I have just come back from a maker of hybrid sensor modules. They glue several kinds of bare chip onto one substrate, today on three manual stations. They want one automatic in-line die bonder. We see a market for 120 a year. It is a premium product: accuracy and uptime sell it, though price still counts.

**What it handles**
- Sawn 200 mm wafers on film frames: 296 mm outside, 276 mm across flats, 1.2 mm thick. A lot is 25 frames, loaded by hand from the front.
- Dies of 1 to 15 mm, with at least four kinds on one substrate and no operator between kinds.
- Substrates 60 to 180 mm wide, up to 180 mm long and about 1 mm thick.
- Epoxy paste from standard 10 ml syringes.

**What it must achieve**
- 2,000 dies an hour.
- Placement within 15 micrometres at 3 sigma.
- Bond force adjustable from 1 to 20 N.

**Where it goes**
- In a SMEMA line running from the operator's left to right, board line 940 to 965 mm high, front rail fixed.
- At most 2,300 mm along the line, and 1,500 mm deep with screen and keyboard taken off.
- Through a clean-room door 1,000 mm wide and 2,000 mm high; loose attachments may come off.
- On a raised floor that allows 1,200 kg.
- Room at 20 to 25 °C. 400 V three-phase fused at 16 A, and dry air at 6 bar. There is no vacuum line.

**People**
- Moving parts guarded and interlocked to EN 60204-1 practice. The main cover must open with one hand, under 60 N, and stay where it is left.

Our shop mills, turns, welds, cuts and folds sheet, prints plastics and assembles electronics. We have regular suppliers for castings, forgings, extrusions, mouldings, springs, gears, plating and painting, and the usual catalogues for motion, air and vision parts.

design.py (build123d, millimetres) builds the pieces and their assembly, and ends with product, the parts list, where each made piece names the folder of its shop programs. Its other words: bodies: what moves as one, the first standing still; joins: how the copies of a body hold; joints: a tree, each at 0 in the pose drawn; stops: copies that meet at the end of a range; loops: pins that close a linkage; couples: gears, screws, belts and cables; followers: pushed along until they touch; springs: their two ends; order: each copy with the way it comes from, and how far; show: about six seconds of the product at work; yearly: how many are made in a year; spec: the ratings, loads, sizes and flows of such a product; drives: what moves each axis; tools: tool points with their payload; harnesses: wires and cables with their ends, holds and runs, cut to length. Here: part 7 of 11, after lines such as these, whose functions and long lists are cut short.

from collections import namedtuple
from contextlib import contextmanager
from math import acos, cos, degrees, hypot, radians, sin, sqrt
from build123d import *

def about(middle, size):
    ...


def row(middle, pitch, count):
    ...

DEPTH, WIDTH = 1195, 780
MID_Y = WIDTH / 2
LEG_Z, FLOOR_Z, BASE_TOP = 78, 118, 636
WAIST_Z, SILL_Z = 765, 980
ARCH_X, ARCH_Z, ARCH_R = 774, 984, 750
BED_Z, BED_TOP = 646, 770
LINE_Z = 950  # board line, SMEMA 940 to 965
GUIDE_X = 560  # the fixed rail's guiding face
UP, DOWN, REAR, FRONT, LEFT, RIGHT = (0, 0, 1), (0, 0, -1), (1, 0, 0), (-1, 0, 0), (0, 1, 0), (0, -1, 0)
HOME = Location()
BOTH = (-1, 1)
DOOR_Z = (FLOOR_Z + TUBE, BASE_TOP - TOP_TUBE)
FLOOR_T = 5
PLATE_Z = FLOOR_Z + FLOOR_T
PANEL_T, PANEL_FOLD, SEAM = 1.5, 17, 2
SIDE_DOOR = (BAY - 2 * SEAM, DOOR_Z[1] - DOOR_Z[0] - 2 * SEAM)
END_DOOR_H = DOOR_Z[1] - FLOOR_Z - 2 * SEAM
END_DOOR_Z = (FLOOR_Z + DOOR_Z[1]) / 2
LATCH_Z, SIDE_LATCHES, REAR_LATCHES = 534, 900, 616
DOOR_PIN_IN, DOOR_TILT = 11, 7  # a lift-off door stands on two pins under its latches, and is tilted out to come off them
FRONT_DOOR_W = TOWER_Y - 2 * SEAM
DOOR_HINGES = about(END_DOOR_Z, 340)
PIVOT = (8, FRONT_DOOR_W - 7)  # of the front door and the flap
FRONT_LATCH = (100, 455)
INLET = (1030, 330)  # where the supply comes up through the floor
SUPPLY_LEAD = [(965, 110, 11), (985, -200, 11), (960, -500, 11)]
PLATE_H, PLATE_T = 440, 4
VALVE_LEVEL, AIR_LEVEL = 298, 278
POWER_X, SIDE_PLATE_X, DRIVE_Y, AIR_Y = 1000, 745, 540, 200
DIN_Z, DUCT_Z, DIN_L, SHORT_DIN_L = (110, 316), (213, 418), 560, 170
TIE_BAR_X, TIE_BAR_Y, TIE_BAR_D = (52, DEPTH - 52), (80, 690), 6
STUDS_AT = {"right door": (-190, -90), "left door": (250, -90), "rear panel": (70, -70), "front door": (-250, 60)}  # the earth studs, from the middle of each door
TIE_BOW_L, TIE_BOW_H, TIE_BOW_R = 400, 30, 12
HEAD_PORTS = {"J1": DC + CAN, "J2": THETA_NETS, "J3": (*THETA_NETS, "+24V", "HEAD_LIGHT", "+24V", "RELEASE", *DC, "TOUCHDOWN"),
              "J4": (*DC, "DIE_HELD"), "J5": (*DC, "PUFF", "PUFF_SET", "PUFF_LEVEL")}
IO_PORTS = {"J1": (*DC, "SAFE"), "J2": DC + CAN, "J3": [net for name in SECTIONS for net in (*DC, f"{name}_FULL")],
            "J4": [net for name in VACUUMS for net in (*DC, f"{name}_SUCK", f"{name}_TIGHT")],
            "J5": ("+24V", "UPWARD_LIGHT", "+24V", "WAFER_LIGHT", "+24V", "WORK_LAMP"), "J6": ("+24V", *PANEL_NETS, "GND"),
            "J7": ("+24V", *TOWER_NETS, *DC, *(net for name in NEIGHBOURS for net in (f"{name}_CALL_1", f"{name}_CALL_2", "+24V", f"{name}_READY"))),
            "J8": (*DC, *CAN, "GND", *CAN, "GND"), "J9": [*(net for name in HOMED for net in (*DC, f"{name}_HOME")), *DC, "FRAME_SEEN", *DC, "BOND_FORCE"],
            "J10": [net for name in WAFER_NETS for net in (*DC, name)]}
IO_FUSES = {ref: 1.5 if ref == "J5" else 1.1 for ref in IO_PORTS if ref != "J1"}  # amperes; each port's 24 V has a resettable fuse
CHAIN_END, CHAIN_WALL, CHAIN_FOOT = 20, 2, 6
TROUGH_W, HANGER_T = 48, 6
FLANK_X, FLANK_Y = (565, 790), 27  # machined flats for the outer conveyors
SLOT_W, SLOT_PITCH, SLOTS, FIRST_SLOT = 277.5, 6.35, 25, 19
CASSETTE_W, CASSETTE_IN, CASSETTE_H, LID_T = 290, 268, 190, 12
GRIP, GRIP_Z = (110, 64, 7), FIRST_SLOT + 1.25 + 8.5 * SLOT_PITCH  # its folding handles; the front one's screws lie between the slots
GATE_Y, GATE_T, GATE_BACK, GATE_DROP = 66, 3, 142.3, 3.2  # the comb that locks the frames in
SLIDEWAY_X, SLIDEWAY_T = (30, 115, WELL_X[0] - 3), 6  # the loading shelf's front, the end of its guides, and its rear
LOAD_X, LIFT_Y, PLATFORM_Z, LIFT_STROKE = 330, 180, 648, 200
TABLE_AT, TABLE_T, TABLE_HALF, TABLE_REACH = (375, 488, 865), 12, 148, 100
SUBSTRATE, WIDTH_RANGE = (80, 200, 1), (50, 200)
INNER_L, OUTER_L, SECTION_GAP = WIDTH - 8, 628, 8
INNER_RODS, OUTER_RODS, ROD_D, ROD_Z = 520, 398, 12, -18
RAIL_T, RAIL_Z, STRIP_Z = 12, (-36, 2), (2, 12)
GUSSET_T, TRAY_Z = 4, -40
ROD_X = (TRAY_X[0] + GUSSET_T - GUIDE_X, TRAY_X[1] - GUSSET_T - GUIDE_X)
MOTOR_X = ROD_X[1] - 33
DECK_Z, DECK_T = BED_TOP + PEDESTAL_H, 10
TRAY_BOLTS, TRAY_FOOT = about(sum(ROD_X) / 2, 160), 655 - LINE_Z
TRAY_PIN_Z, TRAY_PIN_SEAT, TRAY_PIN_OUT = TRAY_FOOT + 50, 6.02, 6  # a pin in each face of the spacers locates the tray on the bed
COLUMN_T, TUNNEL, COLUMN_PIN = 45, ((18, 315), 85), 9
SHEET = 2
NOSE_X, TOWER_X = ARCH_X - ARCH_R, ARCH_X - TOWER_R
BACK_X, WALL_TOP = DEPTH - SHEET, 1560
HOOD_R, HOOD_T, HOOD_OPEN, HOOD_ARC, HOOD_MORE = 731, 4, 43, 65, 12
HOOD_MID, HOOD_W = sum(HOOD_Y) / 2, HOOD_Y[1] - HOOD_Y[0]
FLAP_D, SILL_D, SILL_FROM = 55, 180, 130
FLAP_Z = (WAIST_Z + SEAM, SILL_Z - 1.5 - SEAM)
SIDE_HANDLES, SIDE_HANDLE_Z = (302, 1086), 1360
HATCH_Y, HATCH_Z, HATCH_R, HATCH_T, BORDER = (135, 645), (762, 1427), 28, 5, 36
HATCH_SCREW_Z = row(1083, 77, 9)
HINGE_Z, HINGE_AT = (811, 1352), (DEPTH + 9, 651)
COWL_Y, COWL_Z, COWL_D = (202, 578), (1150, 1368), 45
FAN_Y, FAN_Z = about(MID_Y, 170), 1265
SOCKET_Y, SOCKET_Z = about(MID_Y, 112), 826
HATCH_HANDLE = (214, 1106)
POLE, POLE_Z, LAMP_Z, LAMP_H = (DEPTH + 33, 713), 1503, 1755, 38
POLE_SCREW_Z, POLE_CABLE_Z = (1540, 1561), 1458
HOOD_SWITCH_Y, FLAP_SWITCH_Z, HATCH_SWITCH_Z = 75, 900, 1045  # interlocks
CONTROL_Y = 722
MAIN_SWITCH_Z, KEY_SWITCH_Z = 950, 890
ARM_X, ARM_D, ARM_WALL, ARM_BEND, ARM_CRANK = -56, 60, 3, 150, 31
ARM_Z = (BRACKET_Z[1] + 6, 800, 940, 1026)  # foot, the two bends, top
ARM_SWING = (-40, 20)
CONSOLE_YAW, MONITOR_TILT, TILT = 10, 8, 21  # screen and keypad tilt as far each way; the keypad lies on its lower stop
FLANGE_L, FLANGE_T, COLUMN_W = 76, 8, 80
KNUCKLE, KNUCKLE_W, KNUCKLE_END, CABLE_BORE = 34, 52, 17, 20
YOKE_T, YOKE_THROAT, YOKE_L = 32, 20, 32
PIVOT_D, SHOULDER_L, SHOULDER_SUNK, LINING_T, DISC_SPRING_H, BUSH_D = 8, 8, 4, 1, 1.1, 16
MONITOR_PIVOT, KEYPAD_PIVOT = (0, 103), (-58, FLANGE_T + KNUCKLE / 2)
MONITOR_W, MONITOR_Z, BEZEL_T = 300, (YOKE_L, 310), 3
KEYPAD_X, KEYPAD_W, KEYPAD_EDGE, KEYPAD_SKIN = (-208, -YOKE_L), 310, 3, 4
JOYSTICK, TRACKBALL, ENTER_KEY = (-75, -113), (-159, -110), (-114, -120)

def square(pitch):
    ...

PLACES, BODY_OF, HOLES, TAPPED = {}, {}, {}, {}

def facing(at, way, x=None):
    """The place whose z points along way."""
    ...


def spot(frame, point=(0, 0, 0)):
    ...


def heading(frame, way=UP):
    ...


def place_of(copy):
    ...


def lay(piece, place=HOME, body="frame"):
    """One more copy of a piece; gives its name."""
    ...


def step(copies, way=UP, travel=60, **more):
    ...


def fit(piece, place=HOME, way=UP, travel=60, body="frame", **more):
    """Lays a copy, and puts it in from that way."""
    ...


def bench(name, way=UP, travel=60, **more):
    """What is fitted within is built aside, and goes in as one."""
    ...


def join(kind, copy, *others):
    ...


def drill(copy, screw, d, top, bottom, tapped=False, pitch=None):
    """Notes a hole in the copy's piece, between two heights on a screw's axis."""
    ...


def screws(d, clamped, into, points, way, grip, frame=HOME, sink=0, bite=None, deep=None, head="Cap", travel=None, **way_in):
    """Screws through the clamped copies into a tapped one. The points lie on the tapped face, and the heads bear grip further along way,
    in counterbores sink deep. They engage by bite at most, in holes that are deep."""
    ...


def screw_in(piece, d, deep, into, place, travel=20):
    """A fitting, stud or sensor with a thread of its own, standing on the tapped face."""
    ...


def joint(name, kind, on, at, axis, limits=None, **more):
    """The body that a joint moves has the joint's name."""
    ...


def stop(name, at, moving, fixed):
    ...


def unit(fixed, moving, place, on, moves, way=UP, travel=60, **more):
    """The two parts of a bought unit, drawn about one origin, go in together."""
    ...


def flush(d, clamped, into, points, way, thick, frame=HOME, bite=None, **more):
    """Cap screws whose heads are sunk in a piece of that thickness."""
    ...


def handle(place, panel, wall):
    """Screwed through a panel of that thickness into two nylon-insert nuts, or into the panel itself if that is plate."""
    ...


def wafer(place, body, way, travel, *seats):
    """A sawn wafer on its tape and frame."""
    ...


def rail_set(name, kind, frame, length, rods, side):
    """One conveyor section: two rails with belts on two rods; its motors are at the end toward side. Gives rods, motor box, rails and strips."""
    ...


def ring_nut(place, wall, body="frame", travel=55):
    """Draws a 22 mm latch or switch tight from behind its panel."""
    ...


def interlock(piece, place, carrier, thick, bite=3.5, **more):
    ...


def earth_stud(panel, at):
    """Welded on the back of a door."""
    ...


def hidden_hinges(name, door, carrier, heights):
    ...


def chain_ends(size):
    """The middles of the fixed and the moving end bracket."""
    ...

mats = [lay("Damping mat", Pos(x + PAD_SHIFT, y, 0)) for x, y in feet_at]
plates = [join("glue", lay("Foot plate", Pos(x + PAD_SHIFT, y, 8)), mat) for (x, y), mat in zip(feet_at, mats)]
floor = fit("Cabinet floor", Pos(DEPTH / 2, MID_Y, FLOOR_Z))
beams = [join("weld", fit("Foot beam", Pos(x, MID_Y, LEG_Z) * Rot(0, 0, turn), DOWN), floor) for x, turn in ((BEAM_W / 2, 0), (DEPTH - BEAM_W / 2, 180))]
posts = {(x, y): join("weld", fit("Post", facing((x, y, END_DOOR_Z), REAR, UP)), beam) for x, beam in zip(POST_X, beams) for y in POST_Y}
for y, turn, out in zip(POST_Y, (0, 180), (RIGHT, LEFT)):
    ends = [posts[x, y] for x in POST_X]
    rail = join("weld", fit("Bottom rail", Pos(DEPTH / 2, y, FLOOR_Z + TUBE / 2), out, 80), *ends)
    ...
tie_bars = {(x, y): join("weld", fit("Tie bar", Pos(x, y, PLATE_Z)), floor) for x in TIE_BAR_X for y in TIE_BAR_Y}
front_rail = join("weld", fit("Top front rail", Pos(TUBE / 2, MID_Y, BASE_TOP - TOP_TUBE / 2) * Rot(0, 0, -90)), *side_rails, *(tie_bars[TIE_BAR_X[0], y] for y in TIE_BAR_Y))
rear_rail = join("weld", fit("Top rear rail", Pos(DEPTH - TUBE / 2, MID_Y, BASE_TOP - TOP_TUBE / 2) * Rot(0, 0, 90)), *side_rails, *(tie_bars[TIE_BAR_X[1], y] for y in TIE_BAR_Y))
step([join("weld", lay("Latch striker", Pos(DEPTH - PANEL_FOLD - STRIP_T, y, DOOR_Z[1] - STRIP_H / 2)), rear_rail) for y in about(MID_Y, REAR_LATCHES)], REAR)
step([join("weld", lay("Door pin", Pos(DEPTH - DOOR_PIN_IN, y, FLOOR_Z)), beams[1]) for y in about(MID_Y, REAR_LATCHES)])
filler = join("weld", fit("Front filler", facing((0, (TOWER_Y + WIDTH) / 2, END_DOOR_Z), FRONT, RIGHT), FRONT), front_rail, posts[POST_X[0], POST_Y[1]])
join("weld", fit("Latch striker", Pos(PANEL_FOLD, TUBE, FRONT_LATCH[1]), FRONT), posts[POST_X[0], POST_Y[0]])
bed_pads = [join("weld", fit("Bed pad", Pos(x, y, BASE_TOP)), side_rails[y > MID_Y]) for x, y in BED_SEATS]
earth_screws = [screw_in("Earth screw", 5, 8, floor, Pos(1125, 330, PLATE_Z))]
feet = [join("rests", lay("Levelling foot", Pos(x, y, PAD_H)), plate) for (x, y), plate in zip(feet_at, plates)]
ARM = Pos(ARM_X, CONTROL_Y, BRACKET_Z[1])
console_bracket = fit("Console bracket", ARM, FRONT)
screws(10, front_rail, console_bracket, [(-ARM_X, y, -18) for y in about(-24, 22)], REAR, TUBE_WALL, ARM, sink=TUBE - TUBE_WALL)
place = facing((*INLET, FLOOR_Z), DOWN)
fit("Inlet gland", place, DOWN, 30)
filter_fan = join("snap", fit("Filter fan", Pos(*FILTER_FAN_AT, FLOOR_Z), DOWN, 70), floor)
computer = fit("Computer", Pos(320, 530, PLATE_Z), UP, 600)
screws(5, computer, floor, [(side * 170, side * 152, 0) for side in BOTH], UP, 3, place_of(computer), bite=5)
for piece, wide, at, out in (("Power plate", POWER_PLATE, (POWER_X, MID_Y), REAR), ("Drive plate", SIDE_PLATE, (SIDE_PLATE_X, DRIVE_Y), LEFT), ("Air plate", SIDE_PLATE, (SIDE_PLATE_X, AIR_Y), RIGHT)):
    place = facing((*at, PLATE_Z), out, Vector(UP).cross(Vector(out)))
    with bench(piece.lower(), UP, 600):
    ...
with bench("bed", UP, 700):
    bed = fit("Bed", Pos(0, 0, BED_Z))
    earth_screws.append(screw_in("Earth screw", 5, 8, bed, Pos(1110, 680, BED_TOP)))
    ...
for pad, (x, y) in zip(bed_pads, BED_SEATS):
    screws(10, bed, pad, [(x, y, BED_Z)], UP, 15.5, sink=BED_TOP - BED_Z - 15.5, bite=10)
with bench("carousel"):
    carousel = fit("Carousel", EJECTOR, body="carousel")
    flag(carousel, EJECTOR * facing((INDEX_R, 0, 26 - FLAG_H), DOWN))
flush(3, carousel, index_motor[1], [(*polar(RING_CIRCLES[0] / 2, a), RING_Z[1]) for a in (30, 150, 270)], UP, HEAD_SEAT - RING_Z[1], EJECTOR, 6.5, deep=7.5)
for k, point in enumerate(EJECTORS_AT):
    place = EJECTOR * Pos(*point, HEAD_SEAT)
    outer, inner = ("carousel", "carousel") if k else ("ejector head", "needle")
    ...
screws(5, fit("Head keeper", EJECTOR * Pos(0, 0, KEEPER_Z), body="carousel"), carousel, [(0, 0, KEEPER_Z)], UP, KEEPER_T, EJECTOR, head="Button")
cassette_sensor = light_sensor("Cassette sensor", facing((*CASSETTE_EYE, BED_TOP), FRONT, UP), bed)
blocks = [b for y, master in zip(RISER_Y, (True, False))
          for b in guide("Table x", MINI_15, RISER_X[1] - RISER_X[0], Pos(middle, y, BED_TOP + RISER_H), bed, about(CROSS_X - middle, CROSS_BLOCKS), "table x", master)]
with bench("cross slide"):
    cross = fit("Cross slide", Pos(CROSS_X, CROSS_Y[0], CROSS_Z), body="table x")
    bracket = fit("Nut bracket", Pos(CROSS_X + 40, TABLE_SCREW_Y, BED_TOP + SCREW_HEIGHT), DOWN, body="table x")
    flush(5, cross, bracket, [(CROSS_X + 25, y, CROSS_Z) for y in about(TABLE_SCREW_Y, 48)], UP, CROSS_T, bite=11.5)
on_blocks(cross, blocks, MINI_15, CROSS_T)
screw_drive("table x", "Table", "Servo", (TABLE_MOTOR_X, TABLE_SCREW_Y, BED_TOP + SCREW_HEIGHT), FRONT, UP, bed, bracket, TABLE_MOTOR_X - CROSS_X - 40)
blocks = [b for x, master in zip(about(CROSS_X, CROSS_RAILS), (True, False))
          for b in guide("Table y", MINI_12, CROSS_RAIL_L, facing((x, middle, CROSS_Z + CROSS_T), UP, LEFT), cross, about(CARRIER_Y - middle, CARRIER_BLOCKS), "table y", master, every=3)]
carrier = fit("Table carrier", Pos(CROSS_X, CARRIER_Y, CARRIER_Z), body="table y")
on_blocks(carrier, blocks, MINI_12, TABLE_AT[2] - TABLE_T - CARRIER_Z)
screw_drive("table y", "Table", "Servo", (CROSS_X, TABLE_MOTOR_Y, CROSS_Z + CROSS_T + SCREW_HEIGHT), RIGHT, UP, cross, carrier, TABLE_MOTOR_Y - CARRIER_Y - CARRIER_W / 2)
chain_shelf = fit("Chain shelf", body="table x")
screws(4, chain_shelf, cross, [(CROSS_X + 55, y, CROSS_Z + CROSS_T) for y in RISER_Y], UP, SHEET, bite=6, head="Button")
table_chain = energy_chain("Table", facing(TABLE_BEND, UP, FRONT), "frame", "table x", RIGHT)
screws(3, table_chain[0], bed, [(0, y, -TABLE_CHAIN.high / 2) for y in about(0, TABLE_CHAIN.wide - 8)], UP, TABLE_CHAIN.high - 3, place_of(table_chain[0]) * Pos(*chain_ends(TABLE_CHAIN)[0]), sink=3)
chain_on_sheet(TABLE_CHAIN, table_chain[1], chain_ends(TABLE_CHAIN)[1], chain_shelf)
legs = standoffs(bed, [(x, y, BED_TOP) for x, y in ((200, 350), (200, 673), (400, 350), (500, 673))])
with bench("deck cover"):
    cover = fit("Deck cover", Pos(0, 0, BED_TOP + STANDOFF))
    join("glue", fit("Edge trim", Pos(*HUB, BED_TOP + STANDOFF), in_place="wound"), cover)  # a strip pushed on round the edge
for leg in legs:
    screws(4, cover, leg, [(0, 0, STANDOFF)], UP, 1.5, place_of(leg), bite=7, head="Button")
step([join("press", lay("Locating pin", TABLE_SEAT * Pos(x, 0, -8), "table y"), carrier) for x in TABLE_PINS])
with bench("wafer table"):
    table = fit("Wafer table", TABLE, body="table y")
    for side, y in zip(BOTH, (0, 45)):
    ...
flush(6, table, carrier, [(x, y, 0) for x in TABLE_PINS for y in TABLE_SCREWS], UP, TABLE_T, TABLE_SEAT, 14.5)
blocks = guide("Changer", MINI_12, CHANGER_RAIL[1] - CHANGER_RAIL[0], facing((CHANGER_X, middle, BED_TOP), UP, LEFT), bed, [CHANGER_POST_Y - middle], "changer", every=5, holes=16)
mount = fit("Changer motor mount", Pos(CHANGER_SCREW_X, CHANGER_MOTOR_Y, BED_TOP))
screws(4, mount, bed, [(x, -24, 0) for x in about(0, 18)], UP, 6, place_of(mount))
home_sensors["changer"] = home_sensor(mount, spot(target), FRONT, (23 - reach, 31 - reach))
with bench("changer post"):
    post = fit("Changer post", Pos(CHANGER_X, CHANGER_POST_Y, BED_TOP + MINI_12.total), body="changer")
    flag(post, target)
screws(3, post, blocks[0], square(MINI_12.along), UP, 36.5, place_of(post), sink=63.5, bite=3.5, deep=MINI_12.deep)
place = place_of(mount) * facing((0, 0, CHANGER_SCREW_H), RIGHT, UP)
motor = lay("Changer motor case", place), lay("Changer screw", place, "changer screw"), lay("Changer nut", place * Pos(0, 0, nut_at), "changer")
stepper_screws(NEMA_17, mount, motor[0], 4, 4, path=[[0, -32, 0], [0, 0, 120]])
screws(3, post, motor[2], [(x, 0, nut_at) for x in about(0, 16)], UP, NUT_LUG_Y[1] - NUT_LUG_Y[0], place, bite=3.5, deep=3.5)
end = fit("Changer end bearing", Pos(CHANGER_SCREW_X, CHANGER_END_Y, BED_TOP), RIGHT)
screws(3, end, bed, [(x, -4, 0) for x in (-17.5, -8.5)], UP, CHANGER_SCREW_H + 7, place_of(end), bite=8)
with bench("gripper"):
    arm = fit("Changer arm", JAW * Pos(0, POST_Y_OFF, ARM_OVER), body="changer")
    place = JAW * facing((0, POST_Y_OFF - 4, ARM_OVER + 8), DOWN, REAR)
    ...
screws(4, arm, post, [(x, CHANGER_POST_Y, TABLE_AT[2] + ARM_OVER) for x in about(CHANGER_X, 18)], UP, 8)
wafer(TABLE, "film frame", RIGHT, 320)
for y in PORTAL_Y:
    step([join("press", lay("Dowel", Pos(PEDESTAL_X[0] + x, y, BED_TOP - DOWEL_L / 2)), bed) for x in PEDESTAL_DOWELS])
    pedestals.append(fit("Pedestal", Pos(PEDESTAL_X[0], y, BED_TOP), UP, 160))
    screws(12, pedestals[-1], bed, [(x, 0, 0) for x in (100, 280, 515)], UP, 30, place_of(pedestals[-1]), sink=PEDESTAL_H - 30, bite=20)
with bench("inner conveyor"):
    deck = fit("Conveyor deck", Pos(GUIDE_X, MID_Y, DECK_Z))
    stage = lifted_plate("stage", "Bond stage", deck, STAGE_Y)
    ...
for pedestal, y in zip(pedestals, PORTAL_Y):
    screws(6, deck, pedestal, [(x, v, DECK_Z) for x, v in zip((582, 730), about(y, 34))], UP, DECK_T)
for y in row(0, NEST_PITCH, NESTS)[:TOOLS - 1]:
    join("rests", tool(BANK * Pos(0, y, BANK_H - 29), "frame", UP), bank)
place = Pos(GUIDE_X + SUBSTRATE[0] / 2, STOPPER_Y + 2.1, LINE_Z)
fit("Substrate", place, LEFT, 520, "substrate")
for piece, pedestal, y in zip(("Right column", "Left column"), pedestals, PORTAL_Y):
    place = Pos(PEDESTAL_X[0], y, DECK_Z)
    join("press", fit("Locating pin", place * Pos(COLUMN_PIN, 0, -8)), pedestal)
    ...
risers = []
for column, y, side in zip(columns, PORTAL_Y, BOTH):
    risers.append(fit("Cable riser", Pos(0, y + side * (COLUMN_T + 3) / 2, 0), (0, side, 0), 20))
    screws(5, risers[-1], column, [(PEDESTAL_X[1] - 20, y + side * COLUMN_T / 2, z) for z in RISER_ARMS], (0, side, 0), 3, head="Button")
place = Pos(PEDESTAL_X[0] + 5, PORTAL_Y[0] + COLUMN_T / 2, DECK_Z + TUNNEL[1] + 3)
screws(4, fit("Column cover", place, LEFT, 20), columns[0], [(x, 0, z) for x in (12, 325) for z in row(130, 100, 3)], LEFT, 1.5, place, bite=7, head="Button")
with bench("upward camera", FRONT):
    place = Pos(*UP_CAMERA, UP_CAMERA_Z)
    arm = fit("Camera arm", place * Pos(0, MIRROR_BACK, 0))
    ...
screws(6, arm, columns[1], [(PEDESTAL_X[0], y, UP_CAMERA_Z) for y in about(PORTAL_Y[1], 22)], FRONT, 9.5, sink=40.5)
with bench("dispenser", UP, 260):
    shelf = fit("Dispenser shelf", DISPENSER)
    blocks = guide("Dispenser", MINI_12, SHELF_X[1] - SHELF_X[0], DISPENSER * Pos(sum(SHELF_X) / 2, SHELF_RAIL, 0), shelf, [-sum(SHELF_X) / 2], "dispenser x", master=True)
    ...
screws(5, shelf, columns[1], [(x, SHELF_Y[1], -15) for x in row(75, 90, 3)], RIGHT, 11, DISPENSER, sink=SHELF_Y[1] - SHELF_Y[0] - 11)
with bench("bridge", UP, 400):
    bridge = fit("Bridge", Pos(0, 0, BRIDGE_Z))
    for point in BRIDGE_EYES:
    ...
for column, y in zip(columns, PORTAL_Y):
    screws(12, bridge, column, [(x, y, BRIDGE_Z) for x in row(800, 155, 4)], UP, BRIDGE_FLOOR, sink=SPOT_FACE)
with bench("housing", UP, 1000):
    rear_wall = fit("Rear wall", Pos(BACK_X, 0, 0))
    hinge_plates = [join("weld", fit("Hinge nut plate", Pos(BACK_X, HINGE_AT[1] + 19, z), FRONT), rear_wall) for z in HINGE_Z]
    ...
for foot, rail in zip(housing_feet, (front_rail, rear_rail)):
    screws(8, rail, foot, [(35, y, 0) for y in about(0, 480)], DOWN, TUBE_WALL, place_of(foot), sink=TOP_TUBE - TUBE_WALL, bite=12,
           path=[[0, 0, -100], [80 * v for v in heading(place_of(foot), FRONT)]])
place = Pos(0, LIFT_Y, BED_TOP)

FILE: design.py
flush(3, fit("Loading shelf", place, FRONT, 200), bed, [(145, y, 0) for y in about(0, 220)], UP, SLIDEWAY_T, place, 5.5)

with bench("cassette", path=[[0, 0, BED_TOP + SLIDEWAY_T - PLATFORM_Z], [-520, 0, 0]]):  # over the shelf and through the flap's opening, as in use
    floor_plate = fit("Cassette plate", CASSETTE * Pos(0, 0, LID_T) * Rot(180, 0, 0), body="lift")
    bar = fit("Cassette stop bar", CASSETTE * Pos(100, -115, LID_T), body="lift")
    lid_plate = fit("Cassette plate", CASSETTE * Pos(0, 0, CASSETTE_H - LID_T), body="lift")
    for plate, z, way in ((floor_plate, LID_T, DOWN), (lid_plate, CASSETTE_H - LID_T, UP)):
        flush(4, plate, bar, [(100, -115, z)], way, LID_T, CASSETTE)
    gate = fit("Frame gate", CASSETTE * Pos(0, GATE_Y, 0), REAR, body="lift")
    sides = []
    for side in BOTH:
        sides.append(fit("Cassette side", CASSETTE * Rot(0, 0, 90 - 90 * side), (side, 0, 0), body="lift"))
        for plate, z in ((floor_plate, LID_T / 2), (lid_plate, CASSETTE_H - LID_T / 2)):
            flush(3, sides[-1], plate, [(side * CASSETTE_IN / 2, y, z) for y in about(0, 200)], (side, 0, 0), (CASSETTE_W - CASSETTE_IN) / 2, CASSETTE)
    for base, seat, deep in ((lid_plate, facing((0, 0, CASSETTE_H - GRIP[2]), UP, LEFT), LID_T - GRIP[2]), (sides[0], facing((-CASSETTE_W / 2, 0, GRIP_Z), FRONT, LEFT), 8)):
        place = CASSETTE * seat
        screws(3, fit("Folding handle", place, heading(place), 20, "lift"), base, [(x, y, 0) for x in about(0, 76) for y in about(0, 4 * SLOT_PITCH)], UP, 2, place, bite=6, deep=deep, head="Button")
    wafer(CASSETTE * Pos(0, 0, FIRST_SLOT + (SLOTS - 2) * SLOT_PITCH), "lift", LEFT, 300, *sides)
join("rests", gate, platform)
join("rests", floor_plate, platform)
hidden_hinges("flap", "Loading flap-1", tower_wall, about(sum(FLAP_Z) / 2, 140))
with bench("flap", FRONT, 80):
    flap = fit("Loading flap", Pos(0, 0, FLAP_Z[0]), body="flap")
    join("glue", fit("Switch actuator", facing((FLAP_D - 10, PANEL_T + 8, FLAP_SWITCH_Z), REAR, LEFT), LEFT, 30, "flap"), flap)
ring_nut(place_of(fit("Key switch", facing((TOWER_X, CONTROL_Y, KEY_SWITCH_Z), FRONT), FRONT)), SHEET, travel=100)
main_switch = unit("Main switch", "Main switch knob", MAIN, "frame", "main switch", FRONT)
ring_nut(MAIN, SHEET)
joint("hood", "hinge", "frame", (ARCH_X, HOOD_MID, ARCH_Z), LEFT, (-HOOD_OPEN, HOOD_MORE), holds_by=[shoes[0], tracks[0]])
stop("hood", -HOOD_OPEN, hood_bar, sill)
stop("hood", HOOD_MORE, pane, hood_stop)
joint("flap", "hinge", "frame", (*PIVOT, WAIST_Z), DOWN, (0, 90), after={"console": ARM_SWING[0]}, holds_by=[flap, flap_magnet])
joint("stop button", "slide", "frame", spot(STOP), heading(STOP), (-5, 0), holds_by=list(stop_button))
joint("main switch", "hinge", "frame", spot(MAIN), FRONT, (0, 90), holds_by=list(main_switch))

# Signal tower
bracket = fit("Pole bracket", Pos(DEPTH, POLE[1], POLE_Z - 3), REAR)
screws(8, [bracket, rear_wall, rims[1]], pole_plate, [(BACK_X, POLE[1], z) for z in POLE_SCREW_Z], REAR, 3 + SHEET, bite=11)
step([lay("Signal pole", Pos(*POLE, POLE_Z)), *(lay(piece, Pos(*POLE, LAMP_Z + k * LAMP_H)) for k, piece in enumerate(("Signal base", "Green lamp", "Amber lamp", "Red lamp")))])
fit("Pole nut", Pos(*POLE, POLE_Z - 11), DOWN, 20)
join("glue", fit("Rating plate", Pos(DEPTH, 47, 717), REAR), rear_wall)

# Rear door
with bench("rear door", REAR, 80):
    door = fit("Rear door", Pos(BACK_X, 0, 0), body="rear door")
    tie_bows.append(join("weld", fit("Tie bow", facing((BACK_X - HATCH_T, 570, 1080), FRONT, UP), FRONT, 20, "rear door"), door))
    earth_screws.append(screw_in("Earth screw", 5, 8, door, facing((BACK_X - HATCH_T, 540, COWL_Z[0] + 20), FRONT)))
    border = fit("Door border", Pos(BACK_X, 0, 0), REAR, body="rear door")
    rim_screws = [(y, z) for y in about(MID_Y, 492) for z in HATCH_SCREW_Z] + [(y, HATCH_SCREW_Z[0]) for y in row(MID_Y, 82, 5)] + [(y, HATCH_Z[1] - 9) for y in row(MID_Y, 85, 6)]
    screws(5, border, door, [(BACK_X, y, z) for y, z in rim_screws], REAR, SHEET, bite=6)
    for y in FAN_Y:
        place = facing((BACK_X, y, FAN_Z), REAR, LEFT)
        screws(4, fit("Fan", place, REAR, body="rear door"), door, square(105)[::3], UP, 25, place, bite=5, head="Button")
    interlock("Switch actuator", facing((BACK_X - HATCH_T, HATCH_Y[0] + 8, HATCH_SWITCH_Z), FRONT, LEFT), door, 10, HATCH_T - 0.5)
    handle(facing((BACK_X, *HATCH_HANDLE), REAR, UP), door, HATCH_T)
    cowl = fit("Fan cowl", Pos(BACK_X, MID_Y, COWL_Z[0]), REAR, body="rear door")
    screws(4, cowl, door, [(BACK_X, y, z) for y in (COWL_Y[0] - 10, COWL_Y[1] + 10) for z in about(sum(COWL_Z) / 2, 120)], REAR, 1, head="Button")
    for y in SOCKET_Y:
        place = facing((BACK_X, y, SOCKET_Z), REAR, LEFT)
        screws(3, fit("Line socket", place, REAR, body="rear door"), door, [(u, v, 0) for u in about(0, 28.6) for v in about(0, 28.6)], UP, 3, place, bite=5, head="Button")
for z, nut_plate in zip(HINGE_Z, hinge_plates):
    place = Pos(*HINGE_AT, z)
    leaves = unit("Hinge frame leaf", "Hinge door leaf", place, "frame", "rear door", REAR)
    screws(5, [leaves[0], rear_wall], nut_plate, [(-9 - SHEET, 19, v) for v in about(0, 30)], REAR, 10, place, sink=8, bite=6)
    screws(5, [leaves[1], border], door, [(-9 - SHEET, -32, 6), (-9 - SHEET, -21, -6)], REAR, 10, place, sink=6, bite=6)
joint("rear door", "hinge", "frame", (*HINGE_AT, HINGE_Z[0]), UP, (0, 100), holds_by=[door, door_magnet])

# Side panels
for piece, y, out, lugs in (("Right side panel", 0, RIGHT, tabs[0]), ("Left side panel", WIDTH, LEFT, tabs[1])):
    with bench(piece.lower(), out):
        panel = fit(piece, Pos(0, min(y, WIDTH - SHEET), 0))
        for x in SIDE_HANDLES:
            handle(facing((x, y, SIDE_HANDLE_Z), out, UP), panel, SHEET)
    for (x, z), lug in lugs.items():
        screws(5, panel, lug, [(x, y - out[1] * SHEET, z)], out, SHEET, head="Button")

# Doors of the base
earth_studs = {}
for name, piece, place, latches in (
        ("right door", "Side door", facing((DEPTH / 2, 0, sum(DOOR_Z) / 2), RIGHT, REAR), SIDE_LATCHES),
        ("left door", "Side door", facing((DEPTH / 2, WIDTH, sum(DOOR_Z) / 2), LEFT, FRONT), SIDE_LATCHES),
        ("rear panel", "Rear panel", facing((DEPTH, MID_Y, END_DOOR_Z), REAR, LEFT), REAR_LATCHES)):
    seats = {f"{name} latch {k}": place * Pos(u, LATCH_Z - spot(place)[2], 0) for k, u in enumerate(about(0, latches), 1)}
    cams = [lay("Latch cam", seat, latch) for latch, seat in seats.items()]
    step(cams, path=[[0, 0, -20], [60 * v for v in heading(place)]])
    foot = spot(place, (0, -(END_DOOR_H if piece == "Rear panel" else SIDE_DOOR[1]) / 2, 5 - DOOR_PIN_IN))  # it tips over the collars' outer rims
    with bench(name, turn={"at": list(foot), "axis": list(heading(place, REAR)), "angle": DOOR_TILT}, path=[list(heading(place, (0, 10, 0.5))), list(heading(place, (0, 0, 60)))]):
        earth_studs[name] = earth_stud(fit(piece, place, body=name), STUDS_AT[name])
        for (latch, seat), cam, way in zip(seats.items(), cams, (DOWN, UP)):
            housing = fit("Latch housing", seat, heading(place), 20, name)
            ring_nut(seat, PANEL_T, name)
            joint(latch, "hinge", name, spot(seat), heading(seat, way), (0, 90), holds_by=[cam, housing])
    joint(name, "hinge", "frame", foot, heading(place, REAR), (0, DOOR_TILT), lifts_off=True, after=dict.fromkeys(seats, 90))
LOCK = facing((0, *FRONT_LATCH), FRONT, DOWN)
hidden_hinges("front door", "Front door-1", filler, DOOR_HINGES)
cam = fit("Door lock cam", LOCK, body="door lock", path=[[0, 25, 0], [-60, 0, 0]])
with bench("front door", FRONT):
    earth_studs["front door"] = earth_stud(fit("Front door", facing((0, FRONT_DOOR_W / 2, END_DOOR_Z), FRONT, RIGHT), body="front door"), STUDS_AT["front door"])
    housing = fit("Door lock housing", LOCK, FRONT, 20, "front door")
    ring_nut(LOCK, PANEL_T, "front door")
joint("front door", "hinge", "frame", (*PIVOT, END_DOOR_Z), DOWN, (0, 90), after={"door lock": 90})
joint("door lock", "hinge", "front door", spot(LOCK), FRONT, (0, 90), holds_by=[cam, housing])

# ---- Assembly: input and output conveyors ----
for name, flank, side in (("output", 0, -1), ("input", WIDTH, 1)):
    out, turn = (0, side, 0), Rot(0, 0, 90 - 90 * side)
    root = Pos(GUIDE_X, flank, LINE_Z)
    frame = root * Pos(0, side * (SECTION_GAP + OUTER_L) / 2, 0)
    spacers = []
    for k, x in enumerate(TRAY_BOLTS, 1):
        with bench(f"{name} spacer {k}", out):
            spacers.append(fit("Tray spacer", root * Pos(x, side * (1 - FLANK_Y / 2), TRAY_FOOT)))
            for way in BOTH:
                seat = place_of(spacers[-1]) * facing((0, way * (FLANK_Y / 2 + 1 + TRAY_PIN_OUT - 16), TRAY_PIN_Z - TRAY_FOOT), (0, way, 0))
                join("press", fit("Locating pin", seat, heading(seat), 20), spacers[-1])
    with bench(f"{name} conveyor", out):
        end_plate = fit("Tray end plate", root * Pos(sum(ROD_X) / 2, 0, 0) * turn)
        tray = join("weld", fit("Tray floor", root * Pos(0, 0, TRAY_Z - 1) * Rot(90 - 90 * side, 0, 0)), end_plate)
        gussets = [join("weld", fit("Gusset", root * Pos(x + way * GUSSET_T / 2, 0, 0) * turn, (way, 0, 0)), end_plate, tray) for x, way in zip(ROD_X, BOTH)]
        with bench(f"{name} rails", UP, 80):
            bars, box, rails, strips = rail_set(name, "Outer", frame, OUTER_L, OUTER_RODS, -side)
            for rail, strip, x, way in zip(rails, strips, (0, SUBSTRATE[0]), BOTH):
                cap = fit("Rail end cap", frame * Pos(x, side * (OUTER_L / 2 + 1), 0) * Rot(0, 0, 90 + 90 * way), out, body=BODY_OF[rail])
                for carrier, u, z in ((rail, 6, -32), (strip, 13, 7)):
                    screws(3, cap, carrier, [(x + way * u, side * OUTER_L / 2, z)], out, 2, frame, head="Button")
        for gusset, x, way in zip(gussets, ROD_X, BOTH):
            for bar, y in zip(bars, about(0, OUTER_RODS)):
                screws(5, gusset, bar, [(x, y, ROD_Z)], (way, 0, 0), GUSSET_T, frame, head="Button", deep=14)
        screws(3, gussets[1], box, [(ROD_X[1] - MOTOR_X, y, z) for y in about(0, 22) for z in (6, -35)], REAR, GUSSET_T, place_of(box))
        points = [(ROD_X[0] - GUSSET_T, y, -47) for y in row(0, 288, 3)]
        step([lay("Cover spacer", frame * facing(point, FRONT)) for point in points], FRONT)
        cover = fit("Tray cover", frame * Pos(ROD_X[0] - GUSSET_T, 0, 0), FRONT)
        screws(4, cover, gussets[0], points, FRONT, 24, frame, head="Button")
    for spacer, x in zip(spacers, TRAY_BOLTS):
        screws(8, [end_plate, spacer], bed, [(x, -side * FLANK_Y, z) for z in about(TRAY_PIN_Z, 70)], out, FLANK_Y + 8, root)

# ---- Assembly: console ----
CONSOLE = Pos(ARM_X - ARM_CRANK, CONTROL_Y, ARM_Z[3]) * Rot(0, 0, CONSOLE_YAW)
MONITOR = CONSOLE * Pos(MONITOR_PIVOT[0], 0, MONITOR_PIVOT[1]) * Rot(0, MONITOR_TILT, 0)
KEYPAD = CONSOLE * Pos(KEYPAD_PIVOT[0], 0, KEYPAD_PIVOT[1]) * Rot(0, -TILT, 0)
with bench("swing arm", UP, 70):
    pivot = fit("Arm pivot", ARM, body="console")
    arm = join("weld", fit("Swing arm", Pos(ARM_X, CONTROL_Y, ARM_Z[0]), body="console"), pivot)
    flange = join("weld", fit("Arm flange", CONSOLE, body="console"), arm)
joint("console", "hinge", "frame", spot(ARM), UP, ARM_SWING, lifts_off=True)
for end in ARM_SWING:
    stop("console", end, pivot, console_bracket)
cable_bush = join("press", fit("Cable bush", CONSOLE * Pos(0, 0, FLANGE_T), UP, 20, "console"), flange)
column = fit("Console column", CONSOLE, body="console")
for side in BOTH:
    screws(5, flange, column, [(x, side * 29, FLANGE_T) for x in about(0, 54)], DOWN, FLANGE_T, CONSOLE, bite=FLANGE_T, path=[[0, 0, -20], [0, side * 80, 0], [-300, 0, 0]])
for name, frame, tilt, upright in (("monitor", MONITOR, MONITOR_TILT, HOME), ("keypad", KEYPAD, -TILT, Rot(0, -90, 0))):
    cheeks = [frame * facing((0, side * KNUCKLE_W / 2, 0), (0, side, 0)) for side in BOTH]
    lining = join("glue", fit("Friction lining", cheeks[0], heading(cheeks[0]), 20, "console"), column)
    with bench(name, heading(frame * upright)):
        if name == "monitor":
            case = fit("Monitor case", frame, body=name)
            join("glue", fit("Screen", frame, heading(frame, REAR), body=name), case)
            back = fit("Monitor back", frame, heading(frame, REAR), body=name)
            screws(3, back, case, [(YOKE_T / 2, y, z) for y in about(0, MONITOR_W - 10) for z in about(sum(MONITOR_Z) / 2, 220)], REAR, SHEET, frame, head="Button")
        else:
            case = fit("Keypad case", frame, body=name)
            join("glue", fit("Key panel", frame * Pos(0, 0, YOKE_T / 2), heading(frame), body=name), case)
            for piece, at in (("Joystick", JOYSTICK), ("Trackball", TRACKBALL), ("Enter key", ENTER_KEY)):
                ring_nut(place_of(fit(piece, frame * Pos(*at, YOKE_T / 2), heading(frame), body=name)), KEYPAD_SKIN, name)
            back = fit("Keypad bottom", frame, heading(frame, DOWN), body=name)
            screws(3, back, case, [(x, y, -YOKE_T / 2) for x in about(sum(KEYPAD_X) / 2, 130) for y in about(0, KEYPAD_W - 10)], DOWN, SHEET, frame, head="Button")
        yoke = fit("Tilt yoke", frame * upright, heading(frame * upright, DOWN), body=name)
        flush(5, yoke, case, [(0, y, YOKE_L) for y in about(0, 38)], DOWN, YOKE_L - YOKE_THROAT, frame * upright, bite=10, deep=14)
    fit("Disc spring", cheeks[0] * Pos(0, 0, SHOULDER_L - DISC_SPRING_H), heading(cheeks[0]), 20, "console")
    for cheek in cheeks:
        drill(column, cheek, PIVOT_D, 0, -SHOULDER_SUNK - 1)
        screw_in("Pivot screw", 6, 18, column, cheek, 30)
    joint(name, "hinge", "console", spot(frame), heading(frame, LEFT), (-TILT - tilt, TILT - tilt), holds_by=[lining, yoke])
    for end in about(-tilt, 2 * TILT):
        stop(name, end, yoke, column)

# ---- The wiring's book-keeping. A harness is a tree, and its runs are written from the root outward ----
CUT_LENGTHS = {  # the free length of the run that leads to each end or hold
    "gland 1": 915, "supply terminals": 89, "cabinet floor 1": 220, "cabinet floor 2": 195, "air inlet": 335, "valve inlet": 70, "duct 1": 80, "control supply 1 foot": 38,
    "safety relay 1 top": 51, "duct 4": 18, "contactor 2 foot": 70, "duct 5": 54, "contactor 1 foot": 70, "duct 6": 54, "terminal strip 2 top": 88, "branch breaker 4 foot": 58,
    "duct 7": 18, "branch breaker 3 foot": 58, "duct 8": 18, "branch breaker 2 foot": 58, "duct 9": 18, "branch breaker 1 foot": 58, "duct 10": 36, "main breaker 1 foot": 60,
    "duct 11": 54, "terminal strip 1 top": 75, "duct 12": 36, "mains filter 1 foot": 42, "duct 13": 315, "mains filter 1 top": 41, "duct 14": 90, "main breaker 1 top": 58,
    "duct 15": 36, "branch breaker 1 top": 57, "duct 16": 18, "branch breaker 2 top": 57, "duct 17": 18, "branch breaker 3 top": 57, "duct 18": 18, "branch breaker 4 top": 57,
    "duct 19": 54, "contactor 1 top": 65, "duct 20": 54, "contactor 2 top": 65, "duct 21": 90, "control supply 1 top": 37, "bus 1 in": 125, "bus 2 in": 95, "bus 3 in": 95,
    "bus 4 in": 365, "bus 5 in": 100, "bus 6 in": 100, "bus 7 in": 100, "bus 8 in": 100, "bus 9 in": 100, "drive plate 2": 60.5, "drive plate 3": 60.5, "drive plate 4": 60.5,
    "drive plate 5": 60.5, "drive plate 6": 60.5, "drive plate 7": 60.5, "head picture": 180, "wafer picture": 180, "upward picture": 180, "reader port": 195,
    "gantry x drive": 120, "gantry x feedback": 135, "gantry y drive": 115, "gantry y feedback": 130, "head z drive": 120, "head z feedback": 130, "table x drive": 115,
    "table x feedback": 130, "table y drive": 115, "table y feedback": 130, "lift drive": 115, "lift feedback": 130, "driver 1": 145, "driver 2": 150, "driver 3": 145,
    "head bus": 230, "sensors": 100, "vacuums": 105, "lights": 115, "field bus": 260, "homes": 140, "CAN port": 190, "power plate 1": 115, "power plate 2": 135, "air plate 2": 185,
    "air plate 3": 190, "valves": 215, "valve bus": 190, "drive plate 8": 160, "drive plate 9": 125, "index motor": 210, "cam motor": 220, "ejector cylinder": 230,
    "power plate 3": 285, "fork 1": 295, "table x motor": 150, "chain end 1": 145, "chain shelf 1": 90, "chain shelf 2": 155, "chain shelf 3": 230, "table y motor": 185,
    "wafer table 1": 290, "wafer table 2": 250, "clamp cylinder": 135, "cable riser 1": 275, "cable riser 2": 193, "cable riser 3": 193, "fork 2": 205, "generator 1": 95,
    "venturi 1": 95, "generator 2": 100, "venturi 2": 100, "generator 3": 115, "venturi 3": 115, "conveyor deck 1": 200, "conveyor deck 2": 110, "conveyor deck 3": 145,
    "stopper": 135, "conveyor deck 4": 125, "chain end 3": 440, "chain trough 1": 210, "trough hanger 1": 97, "chain end 5": 165, "fork 3": 105, "beam coil": 140,
    "beam read head": 180, "head z motor": 125, "head node": 125, "theta in": 130, "fork 4": 105, "slide port": 55, "switch port": 85, "puff port": 90, "puff regulator": 60,
    "puff ports": 64, "head cover 1": 135, "head cover 2": 105, "vacuum switch": 105, "switch ports": 140, "head cover 3": 49, "head camera": 125, "head slide 2": 120,
    "theta motor": 65, "fork 5": 110, "head light": 70, "brushes": 55, "touchdown sensor": 65, "spindle": 125, "power plate 4": 230, "cable riser 4": 560, "cable riser 5": 193,
    "cable riser 6": 193, "bridge 1": 140, "bridge 2": 165, "bridge 3": 145, "bridge 4": 145, "bridge 5": 165, "fork 6": 140, "wafer camera": 105, "work lamp": 330,
    "cable tray 1": 225, "code reader": 209, "left column 2": 190, "upward camera": 145, "camera arm 1": 120, "camera arm 2": 72, "upward light": 45, "left column 3": 265,
    "left column 4": 175, "dispenser carriage 1": 410, "carousel home": 240, "conveyor deck 6": 155, "conveyor deck 7": 210, "frame sensor": 80, "conveyor deck 8": 190,
    "conveyor deck 9": 135, "force output": 110, "right column 1": 245, "tray floor 1": 255, "output belt motor": 140, "inner belt motor": 135, "output width motor": 115,
    "tray floor 2": 205, "tray floor 3": 215, "output sensor": 110, "left column 5": 260, "tray floor 4": 255, "input belt motor": 140, "input width motor": 115,
    "tray floor 5": 205, "tray floor 6": 215, "input sensor": 110, "force input": 70, "cabinet floor 5": 112, "cabinet floor 6": 162, "cabinet floor 7": 103, "cabinet floor 8": 91,
    "24 V terminals": 140, "mains terminals": 135, "relay inputs": 135, "48 V": 70, "cabinet floor 10": 192, "cabinet floor 11": 192, "cabinet floor 12": 192,
    "cabinet floor 13": 192, "board supply": 165, "panel port": 170, "rear port": 200, "driver 3 supply": 80, "driver 2 supply": 75, "driver 1 supply": 75, "computer mains": 230,
    "tie bar 1": 155, "tie bar 2": 155, "tie bar 3": 155, "fork 7": 295, "tie bow 1": 265, "tie bow 2": 180, "tie bow 3": 165, "key switch 1": 110, "selector switch 1": 130,
    "push button 3": 175, "push button 2": 55, "push button 1": 95, "stop switch 1": 150, "cabinet floor 14": 275, "cabinet floor 15": 232, "cabinet floor 16": 232,
    "cabinet floor 17": 232, "tie bar 4": 165, "tie bar 5": 155, "tie bar 6": 155, "filter fan": 115, "dump valve": 260, "tie bar 7": 155, "tie bar 8": 155, "tie bar 9": 155, "tie bow 4": 425,
    "door guard": 110, "tie bar 10": 180, "tie bar 11": 155, "tie bar 12": 155, "fork 8": 220, "tie bow 5": 190, "tie bow 6": 180, "tie bow 7": 180, "signal tower": 535,
    "tie bow 9": 290, "tie bow 8": 180, "tie bow 10": 180, "fan 2": 140, "fan 1": 220, "line socket 1": 320, "line socket 2": 195, "base earth": 80, "bed earth": 59,
    "housing earth": 130, "door earth": 125, "right door earth": 260, "left door earth": 260, "rear panel earth": 260, "front door earth": 220, "tie bar 13": 205,
    "keypad port": 210, "bush 1": 650, "screen": 211, "fork 9": 32, "joystick": 72, "trackball": 68, "enter key": 58, "drive 6 supply": 340, "drive 5 supply": 80,
    "drive 4 supply": 80, "drive 3 supply": 80, "drive 2 supply": 80, "drive 1 supply": 80, "circuit protector 1 top": 56, "dispenser picture": 200, "ejector cap": 295,
    "deck cover 1": 410, "deck cover 2": 220, "deck cover 3": 200, "jaw cylinder": 185, "wafer light": 100, "stage cylinder": 160, "conveyor deck 5": 135, "stage": 195,
    "inner sensor": 90, "anvil cylinder": 200, "cabinet floor 3": 295, "lift motor": 240, "front jamb 1": 305, "flap guard": 110, "front jamb 2": 175, "hood guard": 140,

    "changer motor": 170, "air plate 1": 300, "left column 1": 220, "inner width motor": 150, "ejector down": 235, "changer home": 150, "frame gripped": 195, "small axes": 150,
    "limits": 100, "wafer sensors": 145, "dispenser motor": 200, "dispenser y motor": 75, "dispenser z motor": 210, "syringe": 230, "dispenser camera": 250, "dispenser home": 130,
    "bridge 6": 200, "lift clear": 90, "cassette seated": 345, "inner moving rail 1": 370, "inner moving rail 2": 142, "inner moving rail 3": 142, "stage limit": 100,
    "anvil limit": 100, "conveyor deck 10": 172, "conveyor deck 11": 150, "gantry coil": 200, "saddle 1": 160, "gantry read head": 105, "changer arm 1": 305, "head slide 1": 275,
    "cabinet floor 9": 220, "main switch": 180, "key panel": 175,
}
Lead = namedtuple("Lead", "kind d amps")
MOTOR_LEAD, BRAKE_LEAD = Lead("4x0.5 screened robot cable", 6.2, 2), Lead("6x0.34 screened robot cable", 6.6, 1)
ENCODER_LEAD, BUS_LEAD = Lead("6x0.14 screened robot cable", 5, 0.2), Lead("4x0.25 screened robot cable", 5.3, 0.6)
STEPPER_LEAD, SMALL_STEPPER_LEAD, LOOP_STEPPER_LEAD = Lead("4x0.25 screened robot cable", 5.3, 2), Lead("4x0.14 flex cable", 3.9, 0.7), Lead("8x0.25 screened robot cable", 6.8, 1.7)
THETA_LEAD = Lead("9x0.2 screened robot cable", 6.8, 1)
SLIDE_LEAD, SWITCH_LEAD = Lead("7x0.14 flex robot cable", 4.4, 0.5), Lead("3x0.14 flex robot cable", 2.9, 0.02)
SENSOR_LEAD, LIGHT_LEAD, SIGNAL_LEAD, LAMP_LEAD = Lead("3x0.14 cable", 3.5, 0.05), Lead("2x0.14 grey cable", 3.2, 0.1), Lead("4x0.14 cable", 3.9, 0.1), Lead("2x0.34 cable", 4.2, 0.9)
COAX, USB, PATCH, HOSE, MAIN_HOSE = Lead("coax", 3, 0.2), Lead("USB cable", 4, 1.3), Lead("Cat6", 4.5, 0.05), Lead("PU hose 4x2.5", 4, 0), Lead("PU hose 8x6", 8, 0)
CORE_COLOURS, PHASE_COLOURS = ("white", "brown", "green", "yellow", "grey", "pink", "blue", "red"), ("brown", "black", "grey")  # DIN 47100, IEC 60445
PHASES, SERIAL = ("U", "V", "W"), ("SUPPLY", "RETURN", "DATA_P", "DATA_N", "CLOCK_P", "CLOCK_N")
TIED_THROUGH = {"Cabinet floor": FLOOR_T, "Power plate": PLATE_T, "Drive plate": PLATE_T, "Air plate": PLATE_T, "Cable riser": 3, "Chain shelf": SHEET, "Wafer table": TABLE_T, "Deck cover": 1.5, "Changer arm": 8,
                "Conveyor deck": DECK_T, "Right column": COLUMN_T, "Left column": COLUMN_T, "Tray floor": 2, "Bridge": 20, "Cable tray": 1.5, "Camera arm": 5.5, "Dispenser carriage": 8,
                "Trough hanger": HANGER_T, "Chain trough": SHEET, "Head cover": 1, "Head slide": 18, "Inner moving rail": RAIL_T}  # the wall that a cable tie's two holes go through
HARNESSES, TOWARD_ROOT, PINS, FEEDS, BUNDLES, TIES, HOLD_NUMBERS = [], {}, {}, {}, {}, [], {}


@contextmanager
def harness(name, after):
    """When all its cables are known, bundles are bound, each tie stands half their bundle off its piece, and the piece gets the tie's holes."""
    HARNESSES.append({"name": name, "after": after, "ends": {}, "holds": {}, "runs": [], "wires": [], "cables": []})
    yield
    for way in HARNESSES[-1]["runs"]:
        if len(way) == 1 and len(BUNDLES[way["via"][-1]]) > 1:
            way["cover"] = "braid"
    while TIES:
        hold, seat = TIES.pop(0)
        tied, sizes = HARNESSES[-1]["holds"][hold], sorted(BUNDLES[hold])
        bundle = max(sum(sizes[-2:]), 1.2 * hypot(*sizes) if len(sizes) > 2 else 0)
        spare = 2 if len(sizes) > 2 and BODY_OF[tied["tie"]] == "frame" else 0.5  # cables cross each other in a fixed bundle
        tied["at"], wall = list(spot(seat, (0, 0, round(bundle / 2 + spare, 1)))), TIED_THROUGH.get(tied["tie"].rpartition("-")[0])
        for y in about(0, 20 if bundle >= 15 or tied["tie"] in risers else 10) if wall else ():
            drill(tied["tie"], seat * Pos(0, y, 0), 4.5 if wall < COLUMN_T else 6, 1, -wall - 1)


def terminal(name, copy, by, at, out, pins=None, **more):
    """A plug, lead, clamp or hose fitting on a bought unit; pins is the way their row runs."""
    HARNESSES[-1]["ends"][name] = {**({"on": copy} if copy else {}), "by": by, "at": list(at), "out": list(out), **({"row": list(pins)} if pins else {}), **more}
    PINS[name] = []
    return name


def socket(name, board, ref):
    HARNESSES[-1]["ends"][name] = {"board": f"{board}-1", "ref": ref}
    PINS[name] = list({"Head board": HEAD_PORTS, "Machine board": IO_PORTS}[board][ref])
    if board == "Machine board" and ref in IO_FUSES:
        FEEDS[name] = f"{ref}_24V"
    return name


def fed(net, source, sink):
    """Behind a port's fuse, 24 V has that port's name as far as the next board."""
    if net != "+24V" or source not in FEEDS:
        return net
    return f"{FEEDS[source]}>{net}" if "board" in HARNESSES[-1]["ends"][sink] else FEEDS[source]


def pin_for(end, net):
    """The next free pin of that net on a board's socket, or simply the next pin."""
    if net not in PINS[end]:
        PINS[end].append(net)
    number = PINS[end].index(net)
    PINS[end][number] = None
    return str(number + 1)


def breakout(at, along, kind="fork", **more):
    HOLD_NUMBERS[kind] = HOLD_NUMBERS.get(kind, 0) + 1
    name = f"{kind} {HOLD_NUMBERS[kind]}"
    HARNESSES[-1]["holds"][name] = {"at": list(at), "along": list(along), **more}
    return name


def tie(copy, at, off, along, **more):
    """A cable tie at a point of the copy's face, which looks toward off."""
    name = breakout(at, along, copy.rpartition("-")[0].lower(), tie=copy, **more)
    TIES.append((name, facing(at, off, along)))
    return name


def bar_tie(copy, level, off):
    """A cable tie round a tie bar or a tie bow, so far along it."""
    middle, along = ((level, 0, TIE_BOW_H), REAR) if copy.startswith("Tie bow") else ((0, 0, level), UP)
    return tie(copy, Vector(spot(place_of(copy), middle)) + Vector(off) * TIE_BAR_D / 2, off, heading(place_of(copy), along))


def floor_tie(x, y, along):
    return tie(floor, (x, y, PLATE_Z), UP, along)


def pad(copy, at, off, along):
    """A self-adhesive cable holder, where a tie can't go through the piece."""
    return breakout(Vector(at) + Vector(off) * 4, along, copy.rpartition("-")[0].lower(), by="tape", on=copy)


def passage(copy, at, off, d, wall):
    """A hole for cables."""
    drill(copy, facing(at, off), d, 0, -wall)


def run(start, *stations, **more):
    """From start through ends and holds, led by the points between them; gives the last."""
    via, points = [start], []
    for station in stations:
        if isinstance(station, str):
            via += [CUT_LENGTHS.get(station, 0), *points, station]
            TOWARD_ROOT[station], start, points = start, station, []
        else:
            points.append(list(station))
    HARNESSES[-1]["runs"].append({"via": via, **more})
    return start


def through_chain(start, points, size, halves):
    """Leads a run to an energy chain, and through it from strain relief to strain relief."""
    place = place_of(halves[0])
    fixed, moving = (breakout(spot(place, middle), heading(place, REAR), "chain end", by=half) for half, middle in zip(halves, chain_ends(size)))
    CUT_LENGTHS[moving] = round(size.fixed + size.moving + CHAIN_END + radians(180) * size.r)
    return run(run(start, *points, fixed), moving, chain=True)


def thicken(a, b, d):
    """Adds a diameter to the bundle all the way between two ends."""
    ways = [[a], [b]]
    for way in ways:
        while way[-1] in TOWARD_ROOT:
            way.append(TOWARD_ROOT[way[-1]])
    for hold in set(ways[0]) ^ set(ways[1]) | {next(hold for hold in ways[0] if hold in ways[1])}:
        BUNDLES.setdefault(hold, []).append(d)


def cable(lead, a, b, nets=(), colours=CORE_COLOURS):
    """A cable with a core for each net; hoses and ready-made cables have none."""
    cores = [[fed(net, a, b), pin_for(a, net), pin_for(b, net), {"PE": "green-yellow", "N": "blue"}.get(net) or colours[k % len(colours)], lead.amps] for k, net in enumerate(nets)]
    HARNESSES[-1]["cables"].append({"kind": lead.kind, "d": lead.d, "from": a, "to": b, **({"cores": cores} if cores else {"amps": lead.amps} if lead.amps else {})})
    thicken(a, b, lead.d)


def wires(lead, nets, *ends):
    """A single wire for each net, looped on from end to end."""
    for net in nets:
        pins = [f"{end}.{pin_for(end, net)}" for end in ends]
        size, _, colour = lead.kind.rpartition(" ")
        for k in range(1, len(ends)):
            HARNESSES[-1]["wires"].append([fed(net, ends[0], ends[k]), pins[k - 1], pins[k], f"{size} { {'PE': 'green-yellow', 'N': 'blue', '+24V': 'red', 'GND': 'white'}.get(net, colour)}", lead.amps])
            thicken(ends[k - 1], ends[k], lead.d)


def nets_of(axis, names):
    return [f"{axis.upper().replace(' ', '_')}_{name}" for name in names]


def servo_cables(axis, motor, encoder=None, brake=False):
    cable(BRAKE_LEAD if brake else MOTOR_LEAD, f"{axis} drive", motor, [*nets_of(axis, PHASES), "PE", *nets_of(axis, ("BRAKE_1", "BRAKE_2") if brake else ())])
    cable(ENCODER_LEAD, f"{axis} feedback", encoder or motor, nets_of(axis, SERIAL))


FEED_WIRE, MAINS_WIRE, BRANCH_WIRE, EARTH_WIRE = Lead("2.5 mm2 black", 3.7, 6), Lead("1.5 mm2 black", 3, 6), Lead("1 mm2 black", 2.6, 4), Lead("2.5 mm2 green-yellow", 3.7, 0)
DC_WIRE, CONTROL_WIRE, FINE_WIRE = Lead("1.5 mm2 violet", 3, 5), Lead("AWG22 violet", 1.6, 0.5), Lead("AWG26 flex grey", 1, 0.5)
LINES, SWITCHED, FILTERED, FUSED = ([f"{stage}{k}" for k in (1, 2, 3)] for stage in ("L", "SWITCHED_L", "FILTERED_L", "MAIN_L"))
TERMINAL_X, TERMINAL_Z = POWER_X + 18, PLATE_Z + DIN_Z[0] - 30

# ---- Wiring: the supply. Mains cable and air hose come in one sleeve through the gland in the floor ----
with harness("Supply", "@air plate"):
    works = terminal("works", None, "open", SUPPLY_LEAD[-1], LEFT)
    gland = run(works, *SUPPLY_LEAD[-2::-1], breakout((*INLET, FLOOR_Z - 8), UP, "gland", by="Inlet gland-1"), cover="sleeve")
    cable(Lead("5x2.5 cable", 11.5, 6), works, run(gland, terminal("supply terminals", "Terminal strip-2", "ferrule", (TERMINAL_X, INLET[1], TERMINAL_Z), DOWN, LEFT, pitch=5.2)),
          [*LINES, "N", "PE"], PHASE_COLOURS)
    cable(MAIN_HOSE, works, run(gland, (INLET[0], 285, 165), floor_tie(INLET[0], 160, LEFT), (985, 70, 130), floor_tie(935, 120, LEFT), (945, 170, 300),
                                terminal("air inlet", "Filter regulator-1", "fitting", (900, 170, PLATE_Z + AIR_LEVEL), REAR)))
with harness("Valve air", "@air plate"):
    outlet = terminal("air outlet", "Filter regulator-1", "fitting", (810, 170, PLATE_Z + AIR_LEVEL), FRONT)
    cable(MAIN_HOSE, outlet, run(outlet, terminal("valve inlet", "Valve island-1", "fitting", (740, 170, PLATE_Z + AIR_LEVEL), REAR)))

# ---- Wiring: the power plate. Each device's clamps are reached through the nearest slot of the duct over or under it ----
POWER = place_of("Power plate-1")
DEVICE_H = {"Terminal strip": 60, "Safety relay": 100, "Circuit protector": 90, "Stepper supply": 124, "Mains filter": 120, "Main breaker": 85, "Branch breaker": 85, "Contactor": 70, "Control supply": 124}
